We build stationary crushing plants for quarries. Two or three times a shift an oversize rock bridges the crusher's mouth, and the line stands until someone clears it. We need a pedestal rock breaker boom beside the crusher, worked from the cabin by an operator who sees the tool. It must break rock, rake the pieces apart, and serve the feed hopper behind it too.

We expect to sell 60 a year. The first units go to customers who will use them daily, so ordinary quarry fitters must be able to grease, adjust and repair the boom on site. It stands outdoors in stone dust and rain. We aim at a works cost of €60,000 with hammer, without power unit and control cabinet, which we already have. How it is made, and by whom, is open.

| Item | Target or limit |
|---|---|
| Horizontal reach, slew axis to tool point | 9,000 mm |
| Tool point below plinth top | at least 6,000 mm |
| Hammer carried | 100 mm tool, 880 kg |
| Force pressing an upright tool onto rock | 20 kN |
| Sideways raking force at full reach | at least 2 kN |
| Working area | full circle |
| Half a turn | within 10 s |
| Swing of hammer on the arm's end | at least 140° |
| Mass with hammer | at most 6,000 kg |
| Stop, power cut or burst hose | no part of the arm may fall |
| Oil supply | 200 bar, up to 120 L/min, 37 kW |
| Control supply | 24 V DC, 6 A |
| Plinth | 24 anchors M24 on a 1,140 mm circle, at most 400 mm deep |

## Design

Three loads size this machine: its own weight at full stretch, the 20 kN thrust on the tool, and a tool jammed in rock while a cylinder holds at relief pressure. I set relief at 250 bar, above the 200 bar supply. The arm's welds also see thousands of reversals, so I want low stresses in the plates.

**Reaching out and down**

I use a boom of 4,495 mm between pins, a dipper of 2,500 and a hammer whose point lies 2,236 from its pivot. The dipper stops 27° short of straight. With a boom of 4,405 the tool would reach 6,734 + 2,236 − 50 = 8,920 mm, 80 short, and a longer dipper would load a cylinder that is already at 91%. So the extra 90 mm lie in the boom, behind the dipper cylinder's lugs. A telescopic arm would need sliding faces in stone dust; pins can be sealed and greased.

The boom is a gooseneck. Its lift cylinders push on a knee pin 2,030 from the foot and 23° above the line between the end pins. With 1,490 closed length and 1,000 stroke, that line swings from −45° to +62°. A straight boom with the same cylinders and its pin on that line would stop at −22°, and the tool would get only 5.3 m down. With the bend it gets 1,070 − 4,495·sin 45.4° − 2,500 − 2,236 = −6,870 mm.

There are two lift cylinders, bore 110 and rod 70, one on each side. A single one would need 110·√2 = 156 mm of bore and would push on the middle of the belly plate, where there is no web. Two push on a pin through both webs. The cheeks stand 584 apart, which leaves 15 mm between glands and boom.

Pressing 20 kN down at the widest upright pose needs 20 × 7.01 = 140 kN m. The two rods pull 226 kN on a 614 mm lever, which is 139 kN m, and the arm's weight helps. At the ends of travel the cylinders give 80 and 84 kN m against 82 and 96; the hammer's weight alone adds more than 30.

The dipper cylinder, 125/80 × 1,060, lies on the boom's back. Stretched out, it holds the arm by pulling: 145 kN × 0.32 m = 46 kN m. I estimate that the weight takes 91% of that, still to be tested. When it pushes it gives at least 78 kN m, against 20 × 2.69 = 54 for the thrust.

**Turning the hammer**

A cylinder pinned straight to the hammer's bracket, 400 from the pivot, would have about 72 mm of lever left at each end of a 159° swing. I put two rockers and a forked link between them. The 90/60 × 850 tilt cylinder then gives the same 159° with 252 mm of effective lever at one end and 113 at the other.

**Going all the way round**

Two slewing cylinders would be simpler, but can't cover a circle. I take a bought four-point ball ring with 74 internal teeth, and a bought drive with a 13-tooth pinion. A 100 cm³ motor at 150 bar gives 239 N m; times 20 in the reducer and 5.69 at the ring, less losses, I rate it at 22 kN m. That is 3.9 kN m at the pinion, within the gearbox's 4. Stopping is harsher: the cushion valve opens at 190 bar, which makes 302 N m at the motor and 6.0 kN m at the pinion, and in braking the drive's friction adds to that. Whether the gearbox bears that as a peak isn't shown; its maker must confirm it before release, or a larger one goes in. At 24°/s the motor turns at 455 rpm and takes 46 L/min.

Hoses wound round the axis would need a stop, and an operator who remembers to unwind. A four-passage rotary union with a slip ring removes both.

At relief the lift cylinders can hold 475 kN × 0.619 m = 294 kN m about the boom's foot. Taken as the pedestal's tipping moment, that pulls the worst anchor with 4 × 294 / (24 × 1.14) = 43 kN, or 122 N/mm² in an M24. The anchors go 360 mm into the concrete, down to a steel ring.

**Plate, because there are only 60**

Castings for the knee, fork and pedestal would need patterns that 60 units a year and the cost aim don't carry. I use S355 plate, laser or plasma cut, rolled where it bends, and welded; bosses are faced from thick tube. The boom's webs are 12 mm, and 15 at foot and tip; its flanges are 324 × 15. At the knee the webs are about 566 deep, so the section modulus is about 4.0 × 10⁶ mm³. With the lift cylinders at relief and the load at full reach, 294 × 7.35 / 9.06 = 239 kN m arrive there, hence 60 N/mm².

Boom splices are double Vs, welded from both sides while the parts lie flat. The dipper's flanges close its box, so nobody can reach inside: they get single Vs, welded from outside into backing strips. A 30 mm pad in the boom's top flange and a 25 mm plate round the dipper's tail lead the dipper cylinder's force out to the webs.

Welding distorts, so pin holes are bored in line afterwards. Both ring seats have 5 mm of stock, faced after welding. A rim and a spigot left standing there centre the ring with 0.1 mm of play, and so set the gear's 305 mm centre distance.

Pins are 70 and 60 mm, 42CrMo4, turned, induction hardened and ground. Where the links turn on each other, they run in pressed bronze bushes behind dust lips; the cylinders' eyes have bronze bushes too. Shims take up side play, and cross bolts keep the pins from turning and from sliding out. The knee pin's two outer shims are glued to their collars with elastic adhesive, so that they don't turn with the rods' eyes and wear the collars. Fitters can replace pins, bushes and shims with hand tools, a crane and a press.

**A hammer that doesn't shake its box apart**

The impact cell is bought. Bolting it rigidly to the arm would send every blow into the welds. It floats in a plate housing between polyurethane buffers, three layers of 25 mm above and one below, which the flange bolts squeeze by 6 in all. Nylon pads guide its sides. Shims behind the pads are picked for each painted housing, to leave 1 mm of play, so the weldment needs no machining inside.

**Oil and current**

Five valve sections sit on a shelf behind the cheeks, so only four oil lines cross the slew axis. Hoses bridge the joints and steel pipes run between them, clamped to posts and small plates. The hammer's return bypasses the spools. Its 90 L/min at 170 bar is 25.5 kW, within the 37 available.

Lift, dipper and tilt cylinders carry double holding valves on their barrels, because weight and tool thrust load them in opposite directions. A closed spool alone wouldn't do for the tilt cylinder: a burst hose would let the hammer swing down. The spools vent both lines at rest, so that the valves shut. The slew brake is spring-applied. At worst one coil each for four movements, the hammer and the unloading valve draw 5 × 0.9 + 0.8 = 5.3 A. The operator sees the tool, so I fit no position sensors, which also serves the cost.

**Putting it up and keeping it going**

Base, ring, turret, slew drive and union are put together in the works. On site the anchor cage is cast in, this pedestal is set on it, and the valve bank is bolted on. The boom is craned in and pinned at its foot, then come lift cylinders, dipper, linkage and hammer, and last the pipes and hoses. A cover in the deck gives access to the gear teeth and, as the turret turns, to each inner ring bolt. Slots in the housing let the tool's keys be drifted out on site.

**Check against the brief**

- Reach: met, 6,822 + 2,236 − 50 = 9,008 mm.
- Depth: met, 6,870 mm.
- Hammer, 100 mm tool and 880 kg: to be tested; by estimate the weight takes 91% of the dipper cylinder's pull.
- Tool thrust 20 kN: met, with the arm's weight helping.
- Raking: met, 22 / 9.01 = 2.4 kN.
- Full circle: met, ring, rotary union and slip ring turn without a stop.
- Half a turn: 7.5 s at steady speed; with starting and stopping, to be tested.
- Hammer swing: met, 159°.
- Mass: 4,200 + 880 = 5,080 kg budgeted, within 6,000; to be weighed.
- No fall: met. Boom, dipper and hammer are locked at their cylinders' barrels by valves that hold 250 bar. By estimate the weight puts 0.91 × 200 = 182 bar on the dipper cylinder, the most heavily loaded, and 0.66 × 200 = 132 bar on the tilt cylinder.
- Oil and control supply: met, 25.5 kW for the hammer and 5.3 A; several movements at once share the 120 L/min and run slower.
- Plinth: met, 24 × M24 on 1,140 mm, 360 deep.
- Cost: not costed, so the €60,000 is still open; prices for the plate work and the bought units must be added up before release. Cut plate, bought hydraulics and the absence of position sensors serve it.
- Dust, rain and site repair: greased joints, sealed except at the cylinders' eyes, and replaceable bushes; to be tested in service.

The need for daily use is missed in two places. They have a limited life if the operator rakes at full force all day: the rear splice of the pad under the dipper cylinder's lugs, at an estimated stress range of 190 N/mm², and the fork's throats, at 160 either way and 320 in the worst pose. A crack there could drop the arm, so putting both on the inspection list isn't enough. The top flange behind the pad and both flanges at the fork must be thicker, by a fatigue calculation for daily raking; the lift cylinders carry the extra mass.

The thicker flanges aren't in the model below yet, and they hold up its release.

design.py (build123d, millimetres) builds the pieces and their assembly, and ends with product, the parts list, where each made piece names the folder of its shop programs. Its other words: bodies: what moves as one, the first standing still; joins: how the copies of a body hold; joints: a tree, each at 0 in the pose drawn; stops: copies that meet at the end of a range; loops: pins that close a linkage; couples: gears, screws, belts and cables; cables: drawn only; order: each copy with the way it comes from, and how far; show: about six seconds of the product at work; stands: false if it is held, hung or bolted down; mounted: what a wall, door or bench holds; yearly: how many are made in a year; spec: the ratings, loads, sizes and flows of such a product; drives: what moves each axis; tools: tool points with their payload; unit: two parts of one bought reducer or screw. Part 1 of 4:

FILE: design.py
"""Pedestal rock breaker boom, 9 m reach: slewing turret, gooseneck boom, dipper, linkage and a boxed hammer with a 100 mm tool."""

import math
from collections import namedtuple

from build123d import *


# The arm is laid out in side view, each link in a plane of its own: u along it, v across it, w out of the plane.
# Outlines run counter-clockwise round corners (u, v) and circles (u, v, r); a negative r is a hollow.

# ---- Axes; the heights of base and turret are taken from the plinth's top
foot_pin = (-50, 1070)
boom_length, boom_angle = 4495, 31.1
dipper_length, dipper_angle = 2500, -70
hammer_lean = 3
lift_pin = (375, 620)  # on the turret
knee_pin, boom_lug_pin = (1862, 808), (2600, 1024)  # on the boom
tail_pin, tilt_pin, rocker_pin = (-594, 251), (398, 546), (2149, -7)  # on the dipper
nose_ear, link_ear = (-192, 208), (208, 182)  # on the hammer's bracket
rocker_length, link_length = 515, 445

# ---- Pivots
big_pin, small_pin = 70, 60
pin_play, pin_chamfer, pin_proud, pin_end = 0.15, 3, 20, 2
bush_wall, bush_length, bush_inset = 7.5, 80, 9.5
bush_press, bush_closure = 0.09, 0.08  # a bush is bored wider by what it closes when pressed in
seat_depth, seat_step = bush_inset + bush_length, 2.5
grease_groove = (8, 2)
seal_width, seal_inset, seal_press, lip_squeeze = 8, 1, 0.3, 1
shim_t, shim_land, end_play = 2.5, 15, 0.5  # the shims are picked at assembly to leave this play
side_gap = shim_t + end_play
collar_wall, collar_length, collar_flats, ring_length = 20, 40, 96, 20
pin_head, relief_r, relief_depth = 90, 1.5, 0.6
keeper_d, keeper_hole, keeper_length = 16, 17, 120
nipple_d, nipple_pitch, nipple_thread = 16, 1.5, 8  # DIN 3404 button head
tool_nipple_d, tool_nipple_pitch, tool_nipple_thread = 10, 1, 5.5  # DIN 71412 A cone head, for a coupler that is pushed straight on
greaseway_d, grease_outlet = 14.5, 6
lead_in = 1
facing, pilot_play = 5, 0.1  # milled off the slewing ring's seats after welding; what stays standing centres the ring
fit_up = 0.3  # round a piece that is welded into a hole
weld_bevel, root_face = 30, 3  # double-V splices, welded from one side, gouged, and welded from the other
bevel_slope = math.tan(math.radians(weld_bevel))
root_lip, backing_strip, strip_play = 1, (30, 4), 1  # single-V splices, welded from outside through the lip into a strip
splice_taper = 4  # a thick plate runs out to its thinner neighbour at 1 in so many

# ---- Oil lines: hose SAE 100R19 of 280 bar, port ISO 9974 with its thread's length and its way, hexagon, ferrule and length of a fitting
Size = namedtuple("Size", "name hose port thread way flats ferrule length")
MAIN = Size("Main hose", 28, 26, 16, 18, 32, 36, 75)  # 3/4 inch: supply, return and hammer
SERVICE = Size("Hose", 24, 22, 14, 14, 27, 32, 70)  # 5/8 inch: cylinders and slew motor
PILOT = Size("Pilot hose", 14, 14, 12, 7, 19, 20, 50)  # 1/4 inch: load sense, drain and brake
port_pitch, elbow_rise = 1.5, 36
port_mouth = 0.1  # ISO 9974-1 seals on the face beside the thread, so a port's edge is only broken

# ---- Base
anchor_t, anchor_d, anchor_r, anchor_count, anchor_length = 40, 24, 570, 24, 480
anchor_hole, anchor_plate_inner, anchor_top = 26, 480, 120
anchor_ring_width, anchor_ring_t, anchor_ring_z = 80, 15, -330  # in the concrete
base_outer, base_inner, base_flange_t = 625, 350, 40
drum_r, drum_t, drum_top = 380, 15, 286
gusset_foot, gusset_head, gusset_toe, gusset_knee, gusset_snipe, gusset_t = 165, 70, 15, 130, 12, 20  # from the flange up to the ring's seat
gusset_knee_r = 100  # the free edge carries the swing of the tipping moment
gusset_angles = [90 * k + side * 20 for k in range(4) for side in (-1, 1)]  # between the ring's bolts, and beside the hatches
seat_outer, seat_inner, seat_t = 460, 350, 45 - facing
pan_z, pan_t, pan_wall_r, pan_wall_t, pan_wall_h = 262, 8, 150, 4, 55
hatch_angles, hatch_z, hatch_size, hatch_corner = (225, 135), 175, (180, 110), 40  # each between the two ends of a pair of hoses
cover_t, cover_span, cover_h, cover_screw_span, cover_screw_rise = 4, 38, 150, 33, 50
cover_screw, cover_screw_length = 10, 16
sleeve_d, sleeve_length = 40, 50
sleeves = [(270, 200), (180, 200), (270, 130), (180, 130), (315, 130)]  # angle, height: pressure, return, load sense, drain, cable
supply_sizes = [MAIN, MAIN, PILOT, PILOT]
drum_z = anchor_t + base_flange_t
seat_z = drum_top + seat_t

# ---- Slewing ring: JB/T 2300 013.30.900 with 36 bolts a circle
ring_outer, race_r, race_gap, ball_d, ball_count = 511, 450, 2, 30, 72
ring_h, ring_step = 90, 10
inner_bolt_r, outer_bolt_r, ring_bolts, ring_bolt_d, ring_bolt_hole = 411, 489, 36, 20, 22
ring_counterbore = (32, 21)
module, ring_teeth, pinion_teeth, tooth_shift, face_width, backlash = 10, 74, 13, 0.5, 80, 0.6
ring_seal, ring_seal_squeeze = (12, 5), 0.8

# ---- Turret
deck_z = seat_z + ring_step + ring_h
deck_t, skirt_r, skirt_t, skirt_h = 50 - facing, 535, 15, 95
deck_top = deck_z + deck_t
deck_r = skirt_r - skirt_t - fit_up / 2
deck_spigot_r, seat_rim_r = race_r + race_gap - pilot_play / 2, race_r - race_gap + pilot_play / 2
ring_thread, ring_drilling = 34, 38  # blind, from the deck's underside
skirt_holes, skirt_hole_d, skirt_hole_z = (45, 135, 225, 315), 26, 30
inspection_y, inspection_d = 400, 90  # to grease the teeth and, slewing, to reach each bolt of the inner ring
inspection_cover, inspection_screw_x, gasket_t, gasket_squeeze = (160, 112, 15), 62, 2, 0.4
cheek_w, cheek_t = 292, 30  # leaves 15 between the lift cylinders' glands and the boom
cheek_run = [(-372, deck_top), (405, deck_top), (*lift_pin, 75), (268, 757, -60), (*foot_pin, 108), (-216, 1148, 30), (-332, 1005, 40)]
cheek_window = (-40, 620, 170, 200, 30)  # centre, size, corner
cheek_slot, cheek_eye = (-272, 1000, 110, 46), (-207, 1138, 34)
rib_x, rib_t, rib_run = -195, 25, [(0, 0), (140, 0), (140, 25), (25, 565), (0, 565)]
cross_x, cross_t, cross_h = 150, 20, 150  # low enough for the lift cylinders' hoses to pass over it with the boom right up
lug_t = 25
lift_lug_run = [(cross_x + cross_t, deck_top), (430, deck_top), (*lift_pin, 75), (cross_x + cross_t, deck_top + cross_h - 15)]
name_plate, name_plate_at = (136, 66, 1), (-52, 960)
shelf_x, shelf_length, shelf_z, shelf_h, shelf_t, shelf_bend = -738, 410, 935, 108, 10, 25
shelf_slot = (-535, 1005, 100, 36)
shelf_notch = (-478, 250, 20)  # room for the slew motor: its rear edge, half width and corner

# ---- Slew drive, heights from the deck's top
drive_x = -module * (ring_teeth - pinion_teeth) / 2
drive_spigot, drive_flange, drive_flange_t, drive_body = 200, 330, 25, 250
drive_bolt_r, drive_bolts, drive_bolt_d = 140, 12, 16
drive_shaft, drive_bearing, drive_bearing_z = 80, (140, 28), (-22, 70)
annulus_d, gear_room = 180, (110, 290)
sun_d, planet_z, planet_h = (45, 60), (232, 145), (36, 52)  # first and second stage
stage_ratio = [1 + annulus_d / d for d in sun_d]
brake_body, brake_top, brake_room, brake_pack = 210, 380, 150, 306
release_d, release_z = 180, (340, 348)  # the room in which oil lifts the brake's piston
motor_body, motor_top, motor_room, motor_shaft = 140, 520, 112, 30
cushion_valve, shuttle_ball, shuttle_seat, shuttle_length = (90, 110, 50), 8, 4, 16

# ---- Rotary union
union_hole, union_body, union_flange, union_bolt_r, union_bolt_d = 150, 140, 210, 90, 12
union_bottom, union_top, stem_d, stem_square, stem_bottom = 380, 700, 80, 90, 90
stem_head, stem_float, cable_bore = (100, 9), 3, 16  # the stem hangs by its head, and floats by so much a side in the grease pan
stem_way_r, stem_way_angles = (22.5, 22.5, 26, 26), (180, 90, 225, 45)
union_port_z, union_groove = (530, 588, 636, 672), 9
slip_ring = (80, 70)

# ---- Valve bank, from the middle of its foot
valve_x = -590
section_size, section_z, section_count = (150, 48, 110), 45, 5
spool_d, spool_z, work_port_x = 18, 95, 40
spool_land, port_groove = (28, 44), (24, 14)
return_x, pressure_gallery, return_gallery, sense_gallery = 62, (22, 38, 95), (16, 40, 86), (22, 122)  # width, height and middle; x and z
cartridge_d = 16
inlet_y, inlet_x, inlet_boss, inlet_drop = -148, (0, -56, 44), 10, 18  # the ports stand out under the shelf, with room for a spanner
unloader_x, unloader_coil = -40, (36, 55)
branch_pitch, branch_size, branch_way_z, branch_groove, branch_head = 50, 36, 13, (30, 16), (32, 24)  # a banjo and its hollow bolt
inlet_width, end_width, valve_bolt_d = 75, 40, 10
valve_bolts = [(x, y) for y in (-185, 140) for x in (-63, 63)]
tie_rods, tie_rod_d, tie_rod_length = [(0, 138), (-20, 62), (20, 62)], 10, 380
solenoid_size = (75, 44, 84)
lever_angle, lever_length = 148, 200
box_size, box_wall, box_lid, box_at = (120, 80, 44), 3, 6, (-655, 1005)
box_gland_z, box_gland_pitch, box_gland_count, box_inlet, lid_screws = 20, 16, 7, (-19, 26), (54, 34)
box_screws, box_lug = [(-68, -20), (68, 27)], (20, 16, 4)  # outside the sealed room
board_size, board_z, board_holes, board_corner = (100, 62, 1.6), 12, [(x, y) for x in (-34, 34) for y in (23, -25)], 3
terminal_y, terminal_pitch = 8.5, 13.5  # two rows back to back, which leaves 24 to each wall for the wires

# ---- Boom
web_w, web_t, foot_web_t, upper_web_t = 140, 12, 15, 15
flange_t, flange_half = 15, 162
top_line, top_bend = [(0, 110), (1801, 1202), (boom_length, 107)], 865
belly_line, belly_bend = [(0, -57), (1959, 604), (boom_length, -107)], 1315
top_span, belly_span, belly_splice = (-50, 4090), (110, 4170), 2840
horn_u, horn_root = 4455, 130  # both flanges run on along the fork's prongs, and carry the twist of raking into the box
seams = [(230, 140), (1215, 1035), (2780, 2915)]  # u on the belly and on the top
foot_eye, fork_eye = 88, 112
diaphragms = [(1330, 1180), (2490, 2590)]
foot_wall_u, tip_wall = -25, (4150, 4060)
drain_d = 24  # a notch where the belly plate meets the foot boss lets the box breathe and drain
diaphragm_t, snipe = 8, 40
backing_angle, backing_length, backing_u = (30, 4), 1150, [(860, 760), (3020, 3090)]
big_boss, small_boss, knee_boss = 120, 110, 150
knee_ring_r, knee_ring_t = 125, 10
fork_t, fork_run = 20, [(boom_length, 0, 92), (4240, 45, 85), (3990, 125, 22), (4220, 55, 72)]
lamp_boss, lamp_boss_at, lamp_screw = (30, 20), [(2063, 905), (2045, 780), (2040, 625)], 10  # for a work lamp and its lead
lamp_hole = (12, 15)  # tapped and drilled so deep: it ends short of the web
lug_w, wide_lug_w = 38, 48  # half the gap between the lugs of the tilt cylinder, and of the dipper cylinder with its thicker rod
boom_lug_run = [(*boom_lug_pin, 74), (2360, 1028), (2350, 900), (2635, 840)]
# A thick length of the top flange, with a rib under the lugs' rear ends, leads the dipper cylinder's force out to the webs
lug_pad_u, lug_pad_span, lug_pad_t, lug_pad_bevel = 2495, (-240, 260), 30, 7
lug_rib_x, lug_rib, lug_rib_end = -160, (264, 90, 15), (60, 15)  # along the pad; width, height, thickness; run-out and toe

# ---- Dipper
dipper_web_w, dipper_t, dipper_half, doubler_t, doubler_inset = 110, 10, 130, 8, 12
dipper_run = [(dipper_length, 0, 80), (-115, 365, 155), (-345, 285, 110), (-120, 270, 275), (0, 0, 92)]
nose_cap_length = 180
doubler_edge = [(720, -150), (850, 30), (885, 420)]
nose_doubler_edge = [(1965, -150), (2012, 200)]
dipper_diaphragm_u = 700
tail_lug_run = [(*tail_pin, 76), (-325, 37), (-200, 250), (-448, 415)]
tilt_lug_run = [(*tilt_pin, 78), (10, 535), (10, 400), (470, 350), (474, 480)]
tail_t, tail_runout = 25, 100  # a thick plate round the tail leads the dipper cylinder's force from the lugs out to the webs
tilt_pad, tilt_pad_u = (570, 236, 15), 260  # does the same for the tilt cylinder
wear_bar, wear_bar_start, wear_bar_w = (25, 15, 660), 1630, (-85, 0, 85)
fork_w = web_w  # half the gap between the cheeks of every fork on the dipper
boss_half = fork_w - side_gap

# ---- Linkage and bracket
rocker_t, rocker_r, rocker_waist = 25, 66, 42
link_bar_w, link_bar_t, link_bar_width = 80, 25, 64
flange_size, bracket_t, ear_t = (520, 450), 25, 25
flange_bolts = [(88 * k, y) for y in (-197, 197) for k in (-2.5, -1.5, -0.5, 0.5, 1.5, 2.5)]
flange_bolt_d, flange_bolt_length, flange_hole, flange_corner, flange_washer = 20, 90, 22, 15, (37, 21, 3)
ear_run = [(-248, bracket_t), (248, bracket_t), (*link_ear, 68), (30, 520, -305), (*nose_ear, 74)]
bracket_rib = (20, 80)

# ---- Hammer housing, heights from the top of its flange
housing_flange_t, housing_bottom, sole_t, sole_size, sole_hole = 25, -1400, 30, (400, 364), 135
side_w, side_t, wall_t, room_x = 140, 15, 12, 135
side_run = [(-157, housing_bottom), (157, housing_bottom), (157, -330), (250, -housing_flange_t), (-252, -housing_flange_t), (-252, -790),
            (-157, -905)]
side_holes, side_slot = [(-100, -237, 50), (-88, -1225, 30), (88, -1225, 30)], (-140, -495, 150, 30)
bulge_x, bulge_z, rear_bend = -216, (-785, -880), 36
rear_windows, rear_window_corner = [(-168, 175, 110), (-440, 240, 110)], 25  # centre, height, width
rear_grease_hole = (-1150, 26)
long_rib_x, long_rib_run = -176, [(0, 0), (0, -640), (30, -580), (30, -200), (58, 0)]
short_rib_run = [(0, 0), (0, -190), (58, -12), (58, 0)]
housing_rib_t, scuff_t = 12, 15
scuff_run = [(-195, 0), (195, 0), (165, 95), (120, 118), (55, 118), (0, 80), (-55, 118), (-120, 118), (-165, 95)]
lifting_eye = (42, 22, 20)  # outer and inner radius, thickness
pad_t, buffer_layers, buffer_preload = 25, 3, 6  # the flange bolts squeeze the buffers by so much
upper_pad_t, pad_joint_z, pad_corner, pad_lead_in = 15, -860, 12, 8
pad_shim_t, pad_play = 2, 1  # the shims behind the pads are picked, 0.5 to 4 thick, for the painted housing, to leave the cell this play
rear_shim_size = (80, 60)  # one on each side of the upper window

# ---- Hammer cell
lined_x, lined_w = room_x - pad_shim_t, side_w - pad_shim_t
cell_size, head_size = ((2 * (lined_x - t) - pad_play, 2 * (lined_w - t) - pad_play) for t in (upper_pad_t, pad_t))
head_lead_in, shoulder_lead_in = 4, 8
cell_top, back_head_z, front_head_z, cell_bottom = buffer_preload - buffer_layers * pad_t, -350, -850, housing_bottom + pad_t
gas_room = (130, -100)
tie_bolt_d, tie_bolt_at, tie_nut, tie_nut_z = 34, (80, 85), (52, 40), -905
strike_z, piston_length, piston_lift, overtravel = -905, 690, 100, 30
piston_nose, nose_taper, piston_land, piston_tail, land_z = 100, 20, 110, 92, (-660, -500)
retainer_d = 130
piston_waist, pilot_z, drain_z = (-605, -550), -590, -552
valve_box, valve_box_z, control_x, control_d, control_head = (72, 150), (-650, -370), -155, 40, 46
control_z, control_stroke, control_step, control_neck = (-540, -395), 22, -415, (-485, -432)
control_grooves, control_groove = (-508, -473, -438), (56, 16)  # pressure, upper chamber, return
hammer_port_y, gallery_x, pilot_riser, drain_riser = 28, -95, (-105, 50), (-90, 22)
tool_d, tool_length, tool_travel, tool_head, tool_point, tool_flats = 100, 1055, 60, (80, 70), (130, 24), 74
tool_top = strike_z - tool_travel
tool_bush_d, thrust_z, ring_bush_z, front_bush_z = 140, -975, (-1175, -940), -1280
key_size, key_z = (30, 70), -1215
key_slot, stop_pin_d, nipple_recess = (key_size[1] + 10, key_size[0] + 4), 20, 12
bush_pin_x, ring_pin_z, front_pin_z = 74, -1100, -1330  # a stop pin lies in a notch of each tool bush
drift_hole, plug_length, plug_bead = (12, 12), 24, (23, 6)  # a stop pin lies between the step to its drift hole and a rubber plug

# ---- Cylinders: bore, rod, barrel, closed length, stroke, floor of the bore, pin, radius and width of the eyes, gland screws, port band, stop tube
Ram = namedtuple("Ram", "bore rod outer closed stroke floor pin eye width screws band stop_tube", defaults=(None, 0))
lift_ram = Ram(110, 70, 127, 1490, 1000, 145, big_pin, 65, 70, 12, 220)
# At the end of the dipper cylinder's stroke the curled tool stays 110 off the boom.
dipper_ram = Ram(125, 80, 140, 1570, 1060, 125, small_pin, 58, 2 * (wide_lug_w - side_gap), 16, 390, 60)
tilt_ram = Ram(90, 60, 108, 1400, 850, 175, small_pin, 55, 2 * (lug_w - side_gap), 8, 560)
cap_t, ram_piston, gland_spigot, gland_flange, gland_nose = 30, 80, 45, 35, 35
gland_collar, gland_rim, pipe_standoff = 110, 22, 38
band_gallery = 16
holding_size, holding_pitch, holding_span, holding_reach = (42, 105), 65, 52, 38
holding_seat, holding_pilot, holding_head = 6, (35, 18, 4), (24, 10, 30)  # a cartridge's nose, pilot way (height, side, bore) and head
pipe_band, band_ear, band_saddle = (25, 4), (22, 8, 4), (50, 18)  # width and wall; height, thickness and slit; width and cap
tilt_band_z, dipper_band_z = 1000, 1185  # one lies behind each gland
lift_w = cheek_w - side_gap - lift_ram.width / 2
working_bar, relief_bar = 200, 250

# ---- Pipes: cutting-ring fittings 22L of the 250 bar class, clamps DIN 3015 group 3
pipe_d, pipe_wall, pipe_bend = 22, 2.5, 44
pipe_bore, pipe_socket, pipe_nut = pipe_d - 2 * pipe_wall, 15, 36
clamp_size, twin_width, twin_pitch, clamp_screw_pitch, weld_plate_t = (30, 50, 36), 67, 36, 33, 15
clamp_bolt_length, clamp_screw_length = 50, 45
weld_plate_hole = (10.5, 12)  # tapped and drilled so deep: it ends short of the plate beneath
clamp_gap, clamp_cover_t = 0.8, 3  # the halves stay apart, so that they press the pipe
pipe_rise, stub_length, pipe_kick, pipe_kick_u = 28, 82, 7, 3940
pipe_ends = (550, 460)  # staggered, so that a spanner fits each nut
pipe_start_u = (545, 625)  # hammer line below, tilt line above it
post_size, post_u, knee_post_turn, tip_post_u = (50, 82, 10), (765, 2960, 3590), 14, 4320
tie_clamp_u = 2850  # a twin clamp without a post ties the two pipes together
dipper_pipe_w, dipper_pipe_u, dipper_clamp_u = 45, (590, 1370), (760, 1200)
stop_valve_at, stop_valve_size, flank_slope = (1135, 270), (80, 50, 44), -10
feed_pipe_legs, drop_pipe_legs, drop_pipe_turn = (105, 230), (245, 300), -21
feed_clamp, drop_clamp = 62, 95  # from the feed pipe's corner, and from the drop pipe's end
grease_block, grease_block_u, dipper_block_u = (30, 50, 36), (110, 1330), -68
pipe_w = web_w + post_size[2] + clamp_size[2] / 2
flank_w = dipper_web_w + dipper_t + weld_plate_t + clamp_size[2] / 2

UP = (Align.CENTER, Align.CENTER, Align.MIN)
DOWN = (Align.CENTER, Align.CENTER, Align.MAX)
FLIP = Rot(180, 0, 0)


# ======== Geometry in the plane

def polar(start, length, angle):
    return (start[0] + length * math.cos(math.radians(angle)), start[1] + length * math.sin(math.radians(angle)))


def heading(a, b):
    return math.degrees(math.atan2(b[1] - a[1], b[0] - a[0]))


def between(a, b, share=0.5):
    return tuple(p + (q - p) * share for p, q in zip(a[:2], b[:2]))


def on_line(line, u):
    """The point at u on a line with one corner."""
    a, b = line[:2] if u < line[1][0] else line[1:]
    return between(a, b, (u - a[0]) / (b[0] - a[0]))


def corner(a, b, c, r):
    """The circle that rounds the corner b of the way a, b, c."""
    turn = (heading(b, c) - heading(a, b) + 180) % 360 - 180
    centre = polar(b, r / math.cos(math.radians(turn / 2)), heading(a, b) + turn / 2 + math.copysign(90, turn))
    return (*centre, math.copysign(r, turn))


def straights(run):
    """Start, end and heading of each straight of an open run of corners and circles."""
    run, found = [(*c, 0)[:3] for c in run], []
    for a, b in zip(run, run[1:]):
        way = heading(a, b) - math.degrees(math.asin((b[2] - a[2]) / math.dist(a[:2], b[:2])))
        found.append((polar(a, a[2], way - 90), polar(b, b[2], way - 90), way))
    return found


def beside(run, distance):
    """The open run that lies so far to the right of this one."""
    lines = straights(run)
    return [polar(run[0], distance, lines[0][2] - 90), *((u, v, r + distance) for u, v, r in run[1:-1]), polar(run[-1], distance, lines[-1][2] - 90)]


def backward(run):
    return [(*c[:2], -c[2]) if len(c) > 2 else c for c in reversed(run)]


def outline(run):
    lines = straights([*run, run[0]])
    with BuildSketch() as sketch:
        with BuildLine():
            for (start, end, way), (following, _, _) in zip(lines, lines[1:] + lines[:1]):
                Line(start, end)
                if math.dist(end, following) > 1e-6:
                    TangentArc(end, following, tangent=polar((0, 0), 1, way))
        make_face()
    return sketch.sketch


def band(run, thickness):
    """The edge of a bent plate that lies to the right of the run."""
    return outline(beside(run, thickness) + backward(run))


def section(profile):
    """The half section (r, z) of a round piece."""
    with BuildSketch(Plane.XZ) as sketch:
        Polygon(*profile, align=None)
    return sketch.sketch


def gear_outline(teeth, root, tip, thicker):
    """Involute teeth of 20 degrees, one of them on +X."""
    pressure = math.radians(20)
    base = module * teeth / 2 * math.cos(pressure)

    def flank(r, k, side):
        roll = math.acos(min(base / r, 1))
        half = (math.pi / 2 + 2 * tooth_shift * math.tan(pressure) + thicker / module) / teeth + math.tan(pressure) - pressure - math.tan(roll) + roll
        return polar((0, 0), r, 360 * k / teeth + side * math.degrees(half))

    low = max(root, base)
    with BuildSketch() as sketch:
        with BuildLine():
            for k in range(teeth):
                for side in (-1, 1):
                    ThreePointArc(*(flank(r, k, side) for r in (low, (low + tip) / 2, tip)))
                    if root < low:
                        Line(flank(root, k, side), flank(low, k, side))
                Line(flank(tip, k, -1), flank(tip, k, 1))
                Line(flank(root, k, 1), flank(root, k + 1, -1))
        make_face()
    return sketch.sketch


# ======== Frames of the links, and where the pins lie in the side view

tip_at = polar(foot_pin, boom_length, boom_angle)
nose_at = polar(tip_at, dipper_length, dipper_angle)
point_at = polar(polar(nose_at, tool_point[1] / 2 - nose_ear[0], -hammer_lean), nose_ear[1] + tool_length - tool_top, -hammer_lean - 90)
plinth_h = -point_at[1]  # the tool's point stands on the ground
WORLD = Pos(0, 0, plinth_h)


def frame(at, angle=0):
    return WORLD * Pos(at[0], 0, at[1]) * Rot(90, 0, 0) * Rot(0, 0, angle)


def spot(place, point=(0, 0, 0)):
    return (place * Pos(*point)).position


def seen(place, point):
    return spot(place, point).X, spot(place, point).Z - plinth_h


def way(place, *direction):
    return [round(c, 6) for c in (spot(place, direction) - spot(place)).normalized()]


def axis_at(point, direction):
    return Plane(origin=point, z_dir=direction).location


def opening(a, b, across):
    """The angle between two sides of a triangle."""
    return math.degrees(math.acos((a * a + b * b - across * across) / (2 * a * b)))


def apex(a, from_a, b, from_b):
    """The point so far from a and from b, left of the way from a to b."""
    return polar(a, from_a, heading(a, b) + opening(from_a, math.dist(a, b), from_b))


TURRET, BOOM, DIPPER = frame((0, 0)), frame(foot_pin, boom_angle), frame(tip_at, dipper_angle)
HAMMER = frame(nose_at, -hammer_lean) * Pos(-nose_ear[0], -nose_ear[1])
knee_at, boom_lug_at = seen(BOOM, knee_pin), seen(BOOM, boom_lug_pin)
tail_at, tilt_at, rocker_at = (seen(DIPPER, p) for p in (tail_pin, tilt_pin, rocker_pin))
link_at = seen(HAMMER, link_ear)
elbow_at = apex(rocker_at, rocker_length, link_at, link_length)
ROCKER, LINK = frame(rocker_at, heading(rocker_at, elbow_at)), frame(link_at, heading(link_at, elbow_at))
CELL, FRONT = HAMMER * Rot(-90, 0, 0), HAMMER * Rot(0, 90, 0)
DRIVE, VALVE = WORLD * Pos(drive_x, 0, deck_top), WORLD * Pos(valve_x, 0, shelf_z + shelf_t)
BOX = TURRET * Pos(*box_at, cheek_w)


# ======== Features that many pieces share

def drill(at, direction, d, depth):
    with Locations(axis_at(at, direction)):
        Cylinder(d / 2, depth, align=UP, mode=Mode.SUBTRACT)


def drill_point(d):
    return d / 2 / math.tan(math.radians(59))


def blind_hole(d, pitch, thread, drilling):
    """Tapped, along Z from its mouth."""
    core = (d - pitch) / 2
    return turned([(0, 0), (d / 2, 0), (d / 2, thread), (core, thread), (core, drilling), (0, drilling + drill_point(2 * core))])


def stub(at, direction, d, length):
    with Locations(axis_at(at, direction)):
        Cylinder(d / 2, length, align=UP)


def block(x, y, z, mode=Mode.ADD):
    with Locations((x[0], y[0], z[0])):
        Box(x[1] - x[0], y[1] - y[0], z[1] - z[0], align=Align.MIN, mode=mode)


def ports(places, depth, size=SERVICE):
    """Threaded oil ports, each with its oil way; a place looks out of the piece."""
    for at, out in places:
        drill(at, -Vector(out), size.port, size.thread + 2)
        drill(at, -Vector(out), size.way, depth)


def gallery(d, *points):
    """Drillings that meet at their ends; the plugs in their mouths are left out"""
    for a, b in zip(points, points[1:]):
        along = Vector(b) - Vector(a)
        drill(a, along, d, along.length)
    for point in points[1:-1]:
        with Locations(point):
            Box(d + 1, d + 1, d + 1, mode=Mode.SUBTRACT)


def bevel_width(thickness):
    return (thickness - root_face) / 2 * bevel_slope


def double_v(middle, inward, along, length, thickness):
    """Bevels a plate's edge from both faces."""
    with BuildSketch(Plane(origin=middle, x_dir=inward, z_dir=along)) as grooves:
        Rectangle(2 * bevel_width(thickness), thickness)
        Polygon((0, root_face / 2), (0, -root_face / 2), (bevel_width(thickness), -thickness / 2), (bevel_width(thickness), thickness / 2), align=None,
                mode=Mode.SUBTRACT)
    extrude(grooves.sketch, length / 2 + 2 * thickness, both=True, mode=Mode.SUBTRACT)


def slope_off(root, inward, outward, run, rise, length):
    """Takes off a plate's edge: from its root, the slope runs so far inward while it rises to the face."""
    with BuildSketch(Plane(origin=root, x_dir=inward, z_dir=Vector(inward).cross(Vector(outward)))) as wedge:
        Polygon((0, 0), (run, rise), (0, rise), align=None)
    extrude(wedge.sketch, length, both=True, mode=Mode.SUBTRACT)


def run_ends(run):
    """Each end of an open run, with the heading into the plate that lies to the right of it, and out of that plate's outer face."""
    (start, _, first_way), (_, end, last_way) = straights(run)[0], straights(run)[-1]
    return [(start, first_way, first_way - 90), (end, last_way + 180, last_way - 90)]


def spliced(blank, thickness, edges):
    """A flat plate with bevels on the edges that are butt welded; it lies to the left of each."""
    with BuildPart() as part:
        add(blank)
        for a, b in edges:
            double_v((*between(a, b), thickness / 2), polar((0, 0), 1, heading(a, b) + 90), polar((0, 0), 1, heading(a, b)), math.dist(a, b), thickness)
    return part.part


def plate(shape, thickness, holes=()):
    with BuildPart() as part:
        extrude(shape, thickness, dir=(0, 0, 1))
        for u, v, d in holes:
            drill((u, v, 0), (0, 0, 1), d, thickness)
    return part.part


def flat_bar(length, width, thickness):
    with BuildPart() as part:
        Box(length, width, thickness, align=UP)
    return part.part


def turned(profile):
    with BuildPart() as part:
        revolve(section(profile), Axis.Z)
    return part.part


def sleeve_profile(outer, inner, length, mouth=lead_in):
    big, small = outer / 2, inner / 2
    return [(small + mouth, 0), (big - lead_in, 0), (big, lead_in), (big, length - lead_in), (big - lead_in, length), (small + mouth, length),
            (small, length - mouth), (small, mouth)]


def ring(outer, inner, length, z=0):
    return turned([(inner / 2, z), (outer / 2, z), (outer / 2, z + length), (inner / 2, z + length)])


def bolt_circle(r, count, start=0):
    return [polar((0, 0), r, start + 360 * k / count) for k in range(count)]


def bolted_ring(outer, inner, thickness, bolts, d):
    with BuildPart() as part:
        Cylinder(outer, thickness, align=UP)
        Hole(inner)
        with Locations(*bolts):
            Hole(d / 2)
    return part.part


def pipe(path, d=pipe_d, wall=pipe_wall):
    with BuildPart() as part:
        with BuildSketch(Plane(origin=path @ 0, z_dir=path % 0)):
            Circle(d / 2)
            Circle(d / 2 - wall, mode=Mode.SUBTRACT)
        sweep(path=path)
    return part.part


def run_path(run):
    lines = straights(run)
    with BuildLine() as path:
        for k, (start, end, along) in enumerate(lines):
            Line(start, end)
            if k + 1 < len(lines):
                TangentArc(end, lines[k + 1][0], tangent=polar((0, 0), 1, along))
    return path.wire()


def elbow_path(points, r):
    with BuildLine() as path:
        FilletPolyline(*points, radius=r)
    return path.wire()


# ======== Base

anchor_places = bolt_circle(anchor_r, anchor_count)
inner_bolt_places, outer_bolt_places = bolt_circle(inner_bolt_r, ring_bolts, 5), bolt_circle(outer_bolt_r, ring_bolts, 5)
cover_screws = [(side * cover_screw_span / 2, rise * cover_screw_rise) for side in (-1, 1) for rise in (-1, 1)]
hatch_screws = [(angle + turn, hatch_z + rise) for angle in hatch_angles for turn, rise in cover_screws]


def radial(r, angle, z):
    """A point on a drum and the way out of it."""
    return (*polar((0, 0), r, angle), z), (*polar((0, 0), 1, angle), 0)


def make_anchor_plate():
    """The top of the anchor cage, which is levelled and cast into the plinth."""
    return bolted_ring(base_outer, anchor_plate_inner, anchor_t, anchor_places, anchor_d)


def make_anchor_ring():
    """The foot of the cage: it takes the anchors' pull into the concrete."""
    return bolted_ring(anchor_r + anchor_ring_width / 2, anchor_r - anchor_ring_width / 2, anchor_ring_t, anchor_places, anchor_hole)


def make_base_flange():
    return bolted_ring(base_outer, base_inner, base_flange_t, anchor_places, anchor_hole)


def make_ring_seat():
    """Its rim centres the inner ring."""
    top = seat_t + facing
    with BuildPart() as part:
        revolve(section([(seat_inner, 0), (seat_outer, 0), (seat_outer, top), (seat_rim_r + lead_in, top), (seat_rim_r, top - lead_in),
                         (seat_rim_r, seat_t), (seat_inner, seat_t)]), Axis.Z)
        with Locations(*inner_bolt_places):
            Hole(ring_bolt_d / 2)
    return part.part


def make_drum():
    with BuildPart() as part:
        Cylinder(drum_r, drum_top - drum_z, align=UP)
        Hole(drum_r - drum_t)
        # The hatches are cut in the flat, so their ends point at the axis.
        spread = math.tan(hatch_size[0] / 2 / (drum_r - drum_t / 2)) / (hatch_size[0] / 2)
        for angle in hatch_angles:
            mouths = []
            for r in (drum_r - 3 * drum_t, drum_r + drum_t):
                with BuildSketch(Plane(radial(r, angle, hatch_z - drum_z)[0], radial(1, angle + 90, 0)[1], radial(1, angle, 0)[1])) as mouth:
                    RectangleRounded(*hatch_size, hatch_corner)
                    scale(by=(r * spread, 1, 1))
                mouths.append(mouth.sketch)
            loft(mouths, ruled=True, mode=Mode.SUBTRACT)
        for angle, z in sleeves:
            drill(*radial(drum_r - 2 * drum_t, angle, z - drum_z), sleeve_d, 3 * drum_t)
        for angle, z in hatch_screws:
            drill(*radial(drum_r - 2 * drum_t, angle, z - drum_z), cover_screw, 3 * drum_t)
    return part.part


def make_gusset():
    """Its sniped corners let the drum's ring welds pass."""
    top = drum_top - drum_z
    toe, head = (gusset_foot, gusset_toe), (gusset_head, top)
    return plate(outline([(gusset_snipe, 0), (gusset_foot, 0), toe, corner(toe, (gusset_head, gusset_knee), head, gusset_knee_r), head,
                          (gusset_snipe, top), (0, top - gusset_snipe), (0, gusset_snipe)]), gusset_t)


def make_hatch_cover():
    with BuildPart() as part:
        with BuildSketch(Plane.XZ.rotated((0, 0, -cover_span / 2))):
            with Locations((drum_r + cover_t / 2, 0)):
                Rectangle(cover_t, cover_h)
        revolve(axis=Axis.Z, revolution_arc=cover_span)
        for turn, rise in cover_screws:
            drill(*radial(drum_r - cover_t, turn, rise), cover_screw + 1, 3 * cover_t)
    return part.part


def make_grease_pan():
    """Catches the teeth's grease. Its square hole keeps the rotary union's stem from turning, and leaves it free to float."""
    with BuildPart() as part:
        with BuildSketch():
            Circle(drum_r - drum_t - fit_up / 2)
            RectangleRounded(stem_square + 2 * stem_float, stem_square + 2 * stem_float, 4, mode=Mode.SUBTRACT)
        extrude(amount=pan_t)
    return part.part


def make_pan_wall():
    return ring(2 * pan_wall_r, 2 * (pan_wall_r - pan_wall_t), pan_wall_h)


def make_port_sleeve():
    return turned(sleeve_profile(sleeve_d - fit_up, MAIN.port, sleeve_length, port_mouth))


def make_pilot_sleeve():
    return turned(sleeve_profile(sleeve_d - fit_up, PILOT.port, sleeve_length, port_mouth))


# ======== Slewing ring

ball_z = seat_z + ring_step / 2 + ring_h / 2


def raceway():
    with Locations((0, 0, ball_z)):
        Torus(race_r, ball_d / 2 + 0.05, mode=Mode.SUBTRACT)


def make_inner_ring():
    pitch_r = module * ring_teeth / 2
    root = pitch_r + module * (1.25 + tooth_shift)
    with BuildPart() as part:
        add(ring(2 * (race_r - race_gap), 2 * pitch_r - 2 * module, ring_h, seat_z))
        extrude(Pos(0, 0, seat_z) * gear_outline(ring_teeth, pitch_r - module * (0.9 - tooth_shift), root, backlash), ring_h, dir=(0, 0, 1),
                mode=Mode.SUBTRACT)
        drill((0, 0, seat_z + face_width), (0, 0, 1), 2 * root + 4, ring_h)
        raceway()
        with Locations(Pos(0, 0, seat_z + ring_h)), Locations(*inner_bolt_places):
            CounterBoreHole(ring_bolt_hole / 2, ring_counterbore[0] / 2, ring_counterbore[1], ring_h)
    return part.part


def make_outer_ring():
    with BuildPart() as part:
        add(ring(2 * ring_outer, 2 * (race_r + race_gap), ring_h, deck_z - ring_h))
        raceway()
        with Locations(Pos(0, 0, deck_z)), Locations(*outer_bolt_places):
            Hole(ring_bolt_hole / 2, ring_h)
        for angle in skirt_holes:
            stub(*radial(ring_outer - 2, angle, deck_top - skirt_h + skirt_hole_z), 10, 10)  # grease nipples
    return part.part


def make_ball_set():
    """The balls with the spacers between them."""
    with BuildPart() as part:
        add(ring(2 * race_r + 14, 2 * race_r - 14, 14, ball_z - 7))
        with Locations((0, 0, ball_z)), PolarLocations(race_r, ball_count, 2.5):
            Sphere(ball_d / 2, rotation=(0, 0, 90))
    return part.part


def make_upper_ring_seal():
    """Both seals are drawn as moulded, before the rings squeeze them."""
    rim = race_r + race_gap + ring_seal_squeeze
    return ring(2 * rim, 2 * (rim - ring_seal[0]), ring_seal[1], seat_z + ring_h - ring_seal_squeeze)


def make_lower_ring_seal():
    rim = race_r - race_gap - ring_seal_squeeze
    return ring(2 * (rim + ring_seal[0]), 2 * rim, ring_seal[1], seat_z + ring_step + ring_seal_squeeze - ring_seal[1])


# ======== Turret

inspection_screws = [(side * inspection_screw_x, inspection_y) for side in (-1, 1)]
drive_bolt_places, union_bolt_places = bolt_circle(drive_bolt_r, drive_bolts, 15), bolt_circle(union_bolt_r, 4)
shelf_screws = [(-cheek_w, box_at[1] + y - shelf_z, box_at[0] + x - shelf_x) for x, y in box_screws]
shelf_openings = [(valve_x + x, inlet_y, size.port + inlet_boss + 4) for x, size in zip(inlet_x, supply_sizes)]
shelf_run = [(-cheek_w + shelf_t, shelf_h), (-cheek_w + shelf_t + shelf_bend, shelf_t + shelf_bend, shelf_bend),
             (cheek_w - shelf_t - shelf_bend, shelf_t + shelf_bend, shelf_bend), (cheek_w - shelf_t, shelf_h)]


def make_deck():
    """Its spigot centres the outer ring, and so sets the pinion's distance from the teeth."""
    with BuildPart() as part:
        revolve(section([(0, -facing), (deck_spigot_r - lead_in, -facing), (deck_spigot_r, lead_in - facing), (deck_spigot_r, 0), (deck_r, 0),
                         (deck_r, deck_t), (0, deck_t)]), Axis.Z)
        Hole(union_hole / 2)
        with Locations(*outer_bolt_places):
            add(blind_hole(ring_bolt_d, 2.5, ring_thread, ring_drilling), mode=Mode.SUBTRACT)
        with Locations(*union_bolt_places):
            Hole(union_bolt_d / 2)
        with Locations((0, inspection_y)):
            Hole(inspection_d / 2)
        with Locations(*inspection_screws):
            Hole(cover_screw / 2)
        with Locations((drive_x, 0)):
            Hole(drive_spigot / 2)
            with Locations(*drive_bolt_places):
                Hole(drive_bolt_d / 2)
    return part.part


def inspection_plate(thickness, holes=()):
    with BuildSketch() as shape, Locations((0, inspection_y)):
        RectangleRounded(*inspection_cover)
    return plate(shape.sketch, thickness, [*((*at, cover_screw + 1) for at in inspection_screws), *holes])


def make_inspection_cover():
    return inspection_plate(cover_t)


def make_cover_gasket():
    return inspection_plate(gasket_t, [(0, inspection_y, inspection_d)])


def make_skirt():
    with BuildPart() as part:
        Cylinder(skirt_r, skirt_h, align=UP)
        Hole(skirt_r - skirt_t)
        for angle in skirt_holes:
            drill(*radial(skirt_r - 2 * skirt_t, angle, skirt_hole_z), skirt_hole_d, 3 * skirt_t)
    return part.part


def make_cheek():
    with BuildSketch() as shape:
        add(outline(cheek_run))
        with Locations(cheek_window[:2]):
            RectangleRounded(*cheek_window[2:], mode=Mode.SUBTRACT)
        with Locations(cheek_slot[:2]):
            SlotOverall(*cheek_slot[2:], mode=Mode.SUBTRACT)
    return plate(shape.sketch, cheek_t, [(*foot_pin, big_pin), (*lift_pin, big_pin), cheek_eye])


def make_cheek_rib():
    return plate(outline(rib_run), rib_t)


def make_cross_plate():
    return flat_bar(2 * cheek_w, cross_h, cross_t)


def make_lift_lug():
    return plate(outline(lift_lug_run), lug_t, [(*lift_pin, big_pin)])


def make_name_plate():
    with BuildSketch() as shape:
        RectangleRounded(*name_plate[:2], 4)
    return plate(shape.sketch, name_plate[2])


def make_valve_shelf():
    """A channel along Z; X lies across the turret and Y points up."""
    with BuildPart() as part:
        extrude(band(shelf_run, shelf_t), shelf_length)
        with BuildSketch(Plane.ZX):
            with Locations((shelf_notch[0] - shelf_x + shelf_length / 2, 0)):
                RectangleRounded(shelf_length, 2 * shelf_notch[1], shelf_notch[2])
            for x, y, d in shelf_openings:
                with Locations((x - shelf_x, y)):
                    Circle(d / 2)
            with Locations(*[(valve_x + x - shelf_x, y) for x, y in valve_bolts]):
                Circle(valve_bolt_d / 2 + 0.5)
        extrude(amount=shelf_t, mode=Mode.SUBTRACT)
        with BuildSketch(Plane.ZY):
            with Locations((shelf_slot[0] - shelf_x, shelf_slot[1] - shelf_z)):
                SlotOverall(*shelf_slot[2:])
        extrude(amount=cheek_w, both=True, mode=Mode.SUBTRACT)
        for point in shelf_screws:
            drill(point, (1, 0, 0), 5, shelf_t)
    return part.part


# ======== Slew drive: motor, disc brake, two planetary stages and pinion

pinion_z = seat_z + 2 - deck_top
motor_ports = [((0, y, motor_top + cushion_valve[2]), (0, 0, 1)) for y in (-30, 30)]
motor_drain = ((0, motor_body / 2 + 10, motor_top - 30), (0, 1, 0))
shuttle_z = motor_top + 15
shuttle_port, brake_port = ((cushion_valve[0] / 2, 0, shuttle_z), (1, 0, 0)), ((brake_body / 2 + 10, 0, sum(release_z) / 2), (1, 0, 0))


def planet_places(stage):
    return bolt_circle((annulus_d + sun_d[stage]) / 4, 3)


def make_gear_housing():
    seat = drive_bearing[0] / 2
    with BuildPart() as part:
        revolve(section([(seat, -deck_t), (drive_spigot / 2 - 1, -deck_t), (drive_spigot / 2 - 0.03, 1 - deck_t), (drive_spigot / 2 - 0.03, 0),
                         (drive_flange / 2, 0), (drive_flange / 2, drive_flange_t), (drive_body / 2, drive_flange_t), (drive_body / 2, gear_room[1]),
                         (annulus_d / 2, gear_room[1]), (annulus_d / 2, gear_room[0]), (seat, gear_room[0]), (seat, drive_bearing_z[1]),
                         (seat - 8, drive_bearing_z[1]), (seat - 8, drive_bearing_z[0] + drive_bearing[1]),
                         (seat, drive_bearing_z[0] + drive_bearing[1])]), Axis.Z)
        with Locations(*drive_bolt_places):
            Hole(drive_bolt_d / 2 + 0.75)
    return part.part


def make_bearing_cup():
    return turned([(drive_bearing[0] / 2, 0), (drive_bearing[0] / 2, drive_bearing[1]), (58, drive_bearing[1]), (65, 0)])


def make_bearing_cone():
    return turned([(drive_shaft / 2, 0), (64.95, 0), (57.95, drive_bearing[1]), (drive_shaft / 2, drive_bearing[1])])


def make_shaft_seal():
    return ring(drive_bearing[0], drive_shaft, 12, 2 - deck_t)


def carrier(stage):
    """The plate under a stage's planets, with their pins."""
    stub((0, 0, planet_z[stage] - 23), (0, 0, 1), annulus_d - 14, 22)
    for at in planet_places(stage):
        stub((*at, planet_z[stage] - 1), (0, 0, 1), 28, planet_h[stage] + 2)


def make_pinion_shaft():
    pitch_r = module * pinion_teeth / 2
    with BuildPart() as part:
        teeth = gear_outline(pinion_teeth, pitch_r - module * (1.25 - tooth_shift), pitch_r + module * (0.9 + tooth_shift), 0)
        extrude(Pos(0, 0, pinion_z) * Rot(0, 0, 180) * teeth, face_width + 4, dir=(0, 0, 1))
        stub((0, 0, pinion_z), (0, 0, 1), drive_shaft, planet_z[1] - 10 - pinion_z)
        carrier(1)
    return part.part


def make_first_carrier():
    with BuildPart() as part:
        carrier(0)
        stub((0, 0, planet_z[1] - 0.5), (0, 0, 1), sun_d[1] - 0.4, planet_z[0] - 10 - planet_z[1])
    return part.part


def make_first_planet():
    return ring((annulus_d - sun_d[0]) / 2 - 0.4, 28, planet_h[0])


def make_second_planet():
    return ring((annulus_d - sun_d[1]) / 2 - 0.4, 28, planet_h[1])


def make_motor_rotor():
    """Sun wheel, shaft and the barrel with its seven pistons' bores; the pistons and the gearbox's teeth are left out"""
    with BuildPart() as part:
        stub((0, 0, planet_z[0] - 0.5), (0, 0, 1), sun_d[0] - 0.4, planet_h[0] + 4)
        stub((0, 0, planet_z[0]), (0, 0, 1), motor_shaft, motor_top - 8 - planet_z[0])
        stub((0, 0, brake_top + 48), (0, 0, 1), motor_room - 6, motor_top - brake_top - 73.1)
        for at in bolt_circle(35, 7):
            drill((*at, brake_top + 48), (0, 0, 1), 22, 55)
    return part.part


def make_brake_housing():
    hub = motor_shaft / 2 + 0.05
    with BuildPart() as part:
        revolve(section([(hub, gear_room[1]), (drive_body / 2, gear_room[1]), (drive_body / 2, gear_room[1] + 20), (brake_body / 2, gear_room[1] + 24),
                         (brake_body / 2, brake_top), (release_d / 2, brake_top), (release_d / 2, release_z[0]), (brake_room / 2, release_z[0]),
                         (brake_room / 2, brake_pack), (hub, brake_pack)]), Axis.Z)
        stub(brake_port[0], (-1, 0, 0), 26, 15)
        ports([brake_port], 30, PILOT)
    return part.part


def make_brake_disc():
    return ring(brake_room - 6, motor_shaft, 3.8, 0.1)


def make_brake_plate():
    return ring(brake_room, 70, 3)


def make_brake_piston():
    """With the disc spring that sets the brake when the pressure under its collar drops."""
    z = brake_pack + 21
    return turned([(35, z), (brake_room / 2, z), (brake_room / 2, release_z[1]), (release_d / 2, release_z[1]), (release_d / 2, z + 36), (70, z + 36),
                   (36, brake_top), (33, brake_top - 4), (62, z + 34), (35, z + 34)])


def make_motor_housing():
    with BuildPart() as part:
        stub((0, 0, brake_top), (0, 0, 1), brake_body, 14)
        stub((0, 0, brake_top), (0, 0, 1), motor_body, motor_top - brake_top)
        stub((0, 0, motor_drain[0][2]), motor_drain[1], 40, motor_drain[0][1])
        with BuildSketch(Plane.XZ) as room:  # above the swash plate
            Polygon((-motor_room / 2, brake_top + 16), (motor_room / 2, brake_top + 44), (motor_room / 2, motor_top - 25),
                    (-motor_room / 2, motor_top - 25), align=None)
        add(extrude(room.sketch, motor_room / 2, both=True, mode=Mode.PRIVATE) & Cylinder(motor_room / 2, motor_top, align=UP, mode=Mode.PRIVATE),
            mode=Mode.SUBTRACT)
        drill((0, 0, brake_top), (0, 0, 1), motor_shaft + 0.1, motor_top - 6 - brake_top)
        ports([motor_drain], 30, PILOT)
        for at, _ in motor_ports:
            drill((*at[:2], motor_top), (0, 0, -1), SERVICE.way, 26)
    return part.part


def make_cushion_valve():
    """Two counterbalance cartridges stop the swing; a shuttle passes the higher of the two lines' pressures to the brake."""
    with BuildPart() as part:
        with Locations((0, 0, motor_top)):
            Box(*cushion_valve, align=UP)
        for at, _ in motor_ports:
            stub((0, at[1], motor_top + cushion_valve[2] / 2), (-1, 0, 0), 28, cushion_valve[0] / 2 + 30)
        ports(motor_ports, cushion_valve[2])
        gallery(shuttle_seat, *((0, at[1], shuttle_z) for at, _ in motor_ports))
        drill((0, -shuttle_length / 2, shuttle_z), (0, 1, 0), shuttle_ball + 2, shuttle_length)
        ports([shuttle_port], cushion_valve[0] / 2, PILOT)
    return part.part


def make_shuttle_ball():
    with BuildPart() as part:
        with Locations((0, (math.sqrt(shuttle_ball ** 2 - shuttle_seat ** 2) - shuttle_length) / 2, shuttle_z)):
            Sphere(shuttle_ball / 2)
    return part.part


# ======== Rotary union with slip ring: pressure, return, load sense, drain and the valve cable

stem_ports = [radial(stem_square / 2, angle - 90, z) for angle, z in sleeves[:4]]
union_ports = [radial(union_body / 2 + 4, angle, z) for angle, z in zip((230, 225, 220, 135), union_port_z)]
stem_ways = [polar((0, 0), r, angle) for r, angle in zip(stem_way_r, stem_way_angles)]
stem_head_z = union_top - 0.1 - stem_head[1]


def make_union_stem():
    with BuildPart() as part:
        with BuildSketch(Plane.XY.offset(stem_bottom)):
            RectangleRounded(stem_square, stem_square, 6)
        extrude(amount=union_bottom - 1 - stem_bottom)
        stub((0, 0, stem_bottom), (0, 0, 1), stem_d - 0.1, stem_head_z - stem_bottom)
        stub((0, 0, stem_head_z), (0, 0, 1), *stem_head)
        drill((0, 0, stem_bottom), (0, 0, 1), cable_bore, union_top)
        for (at, out), size, (x, y), r, z in zip(stem_ports, supply_sizes, stem_ways, stem_way_r, union_port_z):
            ports([(at, out)], stem_square / 2 - r + 2, size)
            inner = Vector(at) - Vector(out) * (stem_square / 2 - r)
            if (Vector(x, y, at[2]) - inner).length > 1:
                gallery(size.way - 1, inner, (x, y, at[2]))
            drill((x, y, at[2] - size.way / 2 - 1), (0, 0, 1), size.way + 0.5, z - at[2] + size.way + 2)
            drill((x, y, z), (x, y, 0), size.way, stem_d / 2)
    return part.part

def make_union_housing():
    with BuildPart() as part:
        stub((0, 0, union_bottom), (0, 0, 1), union_body, union_top - union_bottom)
        stub((0, 0, deck_top), (0, 0, 1), union_flange, 15)
        for (at, out), size in zip(union_ports, supply_sizes):
            stub((0, 0, at[2]), out, size.port + 14, union_body / 2 + 4)
        drill((0, 0, union_bottom), (0, 0, 1), stem_d, union_top)
        drill((0, 0, stem_head_z), (0, 0, 1), stem_head[0] + 1, union_top)
        for port, size in zip(union_ports, supply_sizes):
            drill((0, 0, port[0][2] - size.way / 2 - 1), (0, 0, 1), stem_d + 2 * union_groove, size.way + 2)
            ports([port], 32, size)
        for at in union_bolt_places:
            drill((*at, deck_top), (0, 0, 1), union_bolt_d + 1.5, 15)
    return part.part


def make_slip_ring():
    with BuildPart() as part:
        stub((0, 0, union_top), (0, 0, 1), slip_ring[0] + 30, 8)
        stub((0, 0, union_top), (0, 0, 1), *slip_ring)
        stub((0, 0, union_top + slip_ring[1] / 2), (0, -1, 0), 22, slip_ring[0] / 2 + 20)
    return part.part


# ======== Valve bank and junction box

section_top = section_z + section_size[2]
section_y = [section_size[1] * (k - 2) for k in range(section_count)]  # slew, lift, dipper, tilt, hammer
bank_half = section_size[1] * section_count / 2
bank_ends = (-bank_half - inlet_width, bank_half + end_width)
work_ports = [((x, 0, section_top), (0, 0, 1)) for x in (-work_port_x, work_port_x)]
inlet_ports = [((x, inlet_y, -inlet_drop), (0, 0, -1)) for x in inlet_x]  # pressure, return, load sense
sensor_port = ((inlet_x[2], inlet_y, section_top), (0, 0, 1))  # on the load-sense line
return_port = ((inlet_x[1], bank_half + end_width / 2, section_top), (0, 0, 1))  # the hammer's, past the spools
unloader_at, unloader_depth = (unloader_x, inlet_y, section_top), section_top - sense_gallery[1] + 8
tee_ports = [((0, 0, branch_size + branch_head[1]), (0, 0, 1)), ((branch_pitch, 0, branch_size), (0, 0, 1))]  # in the bolt, and in the banjo
plug_at = (section_size[0] / 2 + 50, 0, spool_z + solenoid_size[2] / 2 + 38)
lever_root = (-section_size[0] / 2 - 25, 0, spool_z + 5)
lever_way = (math.cos(math.radians(lever_angle)), 0, math.sin(math.radians(lever_angle)))
box_glands, terminals = ([pitch * (k - (box_gland_count - 1) / 2) for k in range(box_gland_count)] for pitch in (box_gland_pitch, terminal_pitch))


def galleries(y, length, pressure=True):
    """Return on both sides; between them pressure and load sense, whose shuttles are left out"""
    with BuildSketch(Plane.XZ.offset(-y)) as shape:
        for x, (width, height, z) in [(-return_x, return_gallery), (return_x, return_gallery)] + [(0, pressure_gallery)] * pressure:
            with Locations((x, z)):
                SlotOverall(height, width, rotation=90)
        if pressure:
            with Locations(sense_gallery):
                Circle(PILOT.way / 2)
    extrude(shape.sketch, length, dir=(0, 1, 0), mode=Mode.SUBTRACT)


def tie_holes():
    for x, z in tie_rods:
        drill((x, -2 * bank_half, z), (0, 1, 0), tie_rod_d + 0.5, 4 * bank_half)


def valve_section(outlets, size=SERVICE):
    with BuildPart() as part:
        with Locations((0, 0, section_z)):
            Box(*section_size, align=UP)
        chamfer(part.edges().filter_by(Axis.Y), 8)
        drill((-section_size[0] / 2, 0, spool_z), (1, 0, 0), spool_d, section_size[0])
        galleries(-section_size[1] / 2, section_size[1])
        ports(outlets, section_top - spool_z - spool_d / 2 - 1, size)
        for (x, _, _), _ in outlets:
            drill((x - port_groove[1] / 2, 0, spool_z), (1, 0, 0), *port_groove)
        tie_holes()
    return part.part


def make_valve_section():
    return valve_section(work_ports)


def make_hammer_section():
    """Single acting: the hammer's return doesn't pass it."""
    return valve_section(work_ports[:1], MAIN)


def make_valve_spool():
    """At rest it shuts off the pressure and leaves the work ports open to the return, so that holding valves and brake close."""
    land, neck, end = spool_d / 2, spool_d / 2 - 3, section_size[0] / 2
    near, far = spool_land
    half = [(neck, near), (land, near), (land, far), (neck, far), (neck, 66), (land, 66), (land, end), (0, end)]
    return turned([(r, -z) for r, z in reversed(half)] + half)


def make_valve_solenoid():
    """Twin proportional solenoid with its plug."""
    x = section_size[0] / 2
    with BuildPart() as part:
        with Locations((x, 0, spool_z)):
            Box(*solenoid_size, align=(Align.MIN, Align.CENTER, Align.CENTER))
        fillet(part.edges().filter_by(Axis.X), 12)
        block((plug_at[0] - 14, plug_at[0] + 14), (-14, 14), (spool_z, plug_at[2] - 12))
        stub(plug_at, (0, 0, -1), 14, 14)
    return part.part


def make_lever_housing():
    x = -section_size[0] / 2
    with BuildPart() as part:
        block((x - 45, x), (-21, 21), (spool_z - 30, spool_z + 26))
        chamfer(part.edges().filter_by(Axis.Y).group_by(Axis.X)[0], 12)
        stub(lever_root, lever_way, 20, 48)
    return part.part


def make_hand_lever():
    """It screws into the housing of any section, to lower the arm by hand."""
    return turned([(0, 48), (5, 48), (5, lever_length - 62), (11, lever_length - 60), (14, lever_length - 8), (9, lever_length), (0, lever_length)])


def valve_feet(near):
    for x, y in valve_bolts:
        if (y < 0) == near:
            drill((x, y, 0), (0, 0, 1), valve_bolt_d, 22)


def make_valve_inlet():
    with BuildPart() as part:
        block((-section_size[0] / 2, section_size[0] / 2), (-bank_half - inlet_width, -bank_half), (0, section_top))
        stub((0, inlet_y, spool_z), (-1, 0, 0), 32, section_size[0] / 2 + 45)  # relief valve
        galleries(inlet_y - 12, -bank_half - inlet_y + 12)
        for port, size in zip(inlet_ports, supply_sizes):
            stub(port[0], (0, 0, 1), size.port + inlet_boss, inlet_drop)
            ports([port], spool_z + inlet_drop, size)
        ports([sensor_port], section_top - spool_z, PILOT)
        # The unloading valve lies between the load sense and the return.
        drill(unloader_at, (0, 0, -1), cartridge_d, unloader_depth)
        gallery(PILOT.way - 1, (inlet_x[2], inlet_y, sense_gallery[1]), (unloader_x, inlet_y, sense_gallery[1]))
        gallery(PILOT.way, (unloader_x, inlet_y, section_top - unloader_depth + 2), (-return_x, inlet_y, spool_z))
        tie_holes()
        valve_feet(True)
    return part.part


def make_unloading_valve():
    """Open without current: the pump then gets no load signal. A push pin shuts it by hand."""
    with BuildPart() as part:
        stub((0, 0, 0), (0, 0, -1), cartridge_d, unloader_depth)
        hexagon(24, 8)
        stub((0, 0, 8), (0, 0, 1), unloader_coil[0], unloader_coil[1] - 22)
        stub((0, 0, 8), (0, 0, 1), 14, unloader_coil[1] - 8)
    return part.part


def make_valve_end():
    middle = return_port[0][1]
    with BuildPart() as part:
        block((-section_size[0] / 2, section_size[0] / 2), (bank_half, bank_half + end_width), (0, section_top))
        galleries(bank_half, end_width - 10, False)
        gallery(MAIN.way - 1, (-return_x, middle, spool_z - 10), (return_x, middle, spool_z - 10))
        ports([return_port], section_top - spool_z + 10, MAIN)
        tie_holes()
        valve_feet(False)
    return part.part


def make_pressure_sensor():
    with BuildPart() as part:
        stub((0, 0, 0), (0, 0, -1), PILOT.port, PILOT.thread)
        stub((0, 0, 0), (0, 0, 1), 22, 55)
        hexagon(27, 12)
    return part.part


def make_junction_box():
    length, width, depth = box_size
    with BuildPart() as part:
        with BuildSketch():
            RectangleRounded(length, width, 6)
        extrude(amount=depth)
        block((box_wall - length / 2, length / 2 - box_wall), (box_wall - width / 2, width / 2 - box_wall), (box_wall, depth), Mode.SUBTRACT)
        with Locations((0, 0, depth)), GridLocations(2 * lid_screws[0], 2 * lid_screws[1], 2, 2):
            Box(8, 8, 14, align=DOWN)
            Hole(1.5, 11)
        for at in board_holes:
            stub((*at, 0), (0, 0, 1), 8, board_z)
            drill((*at, board_z), (0, 0, -1), 3, 8)
        with Locations(*box_screws):
            Box(*box_lug, align=UP)
            Hole(2.75)
        for x in box_glands:
            stub((x, width / 2, box_gland_z), (0, 1, 0), 12, 18)
            drill((x, width / 2 - box_wall, box_gland_z), (0, 1, 0), 5.5, 25)
        stub((length / 2, *box_inlet), (1, 0, 0), 24, 24)
        drill((length / 2 - box_wall, *box_inlet), (1, 0, 0), 12.5, 30)
    return part.part


def make_box_lid():
    with BuildPart() as part:
        with BuildSketch():
            RectangleRounded(*box_size[:2], 6)
        extrude(amount=box_lid)
        chamfer(part.faces().sort_by(Axis.Z)[-1].edges(), 1.5)
        with GridLocations(2 * lid_screws[0], 2 * lid_screws[1], 2, 2):
            Hole(1.7)
    return part.part


def make_terminal_board():
    with BuildSketch() as shape:
        RectangleRounded(*board_size[:2], board_corner)
    return plate(shape.sketch, board_size[2], [(*at, 3.2) for at in board_holes])


# ======== Boom

top_knee, belly_knee = corner(*reversed(top_line), top_bend), corner(*belly_line, belly_bend)
top_run = [on_line(top_line, top_span[1]), top_knee, on_line(top_line, top_span[0])]
foot_way, belly_shoulder = heading(*belly_line[:2]), on_line(belly_line, belly_span[0])
belly_drop = -belly_line[0][1] * math.cos(math.radians(foot_way))  # from the foot pin, square to the belly plate
belly_root = polar((0, 0), big_boss / 2, foot_way - math.degrees(math.asin(2 * belly_drop / big_boss)))
tongue_length = math.dist(belly_root, belly_shoulder)
belly_run = [belly_root, belly_knee, on_line(belly_line, belly_splice)]
tip_belly_run = [belly_run[-1], on_line(belly_line, belly_span[1])]
back_way = heading(*top_line[1:])
lug_pad_ends = [polar(on_line(top_line, lug_pad_u), x, back_way) for x in lug_pad_span]
knee_top_run, tip_top_run = [lug_pad_ends[0], *top_run[1:]], [lug_pad_ends[1], top_run[0]]
knee_boss_half = lift_w - lift_ram.width / 2 - side_gap - collar_length


def across(belly_u, top_u):
    return on_line(belly_line, belly_u), on_line(top_line, top_u)


def seam(k):
    """The ends of a splice in the webs."""
    return across(*seams[k])
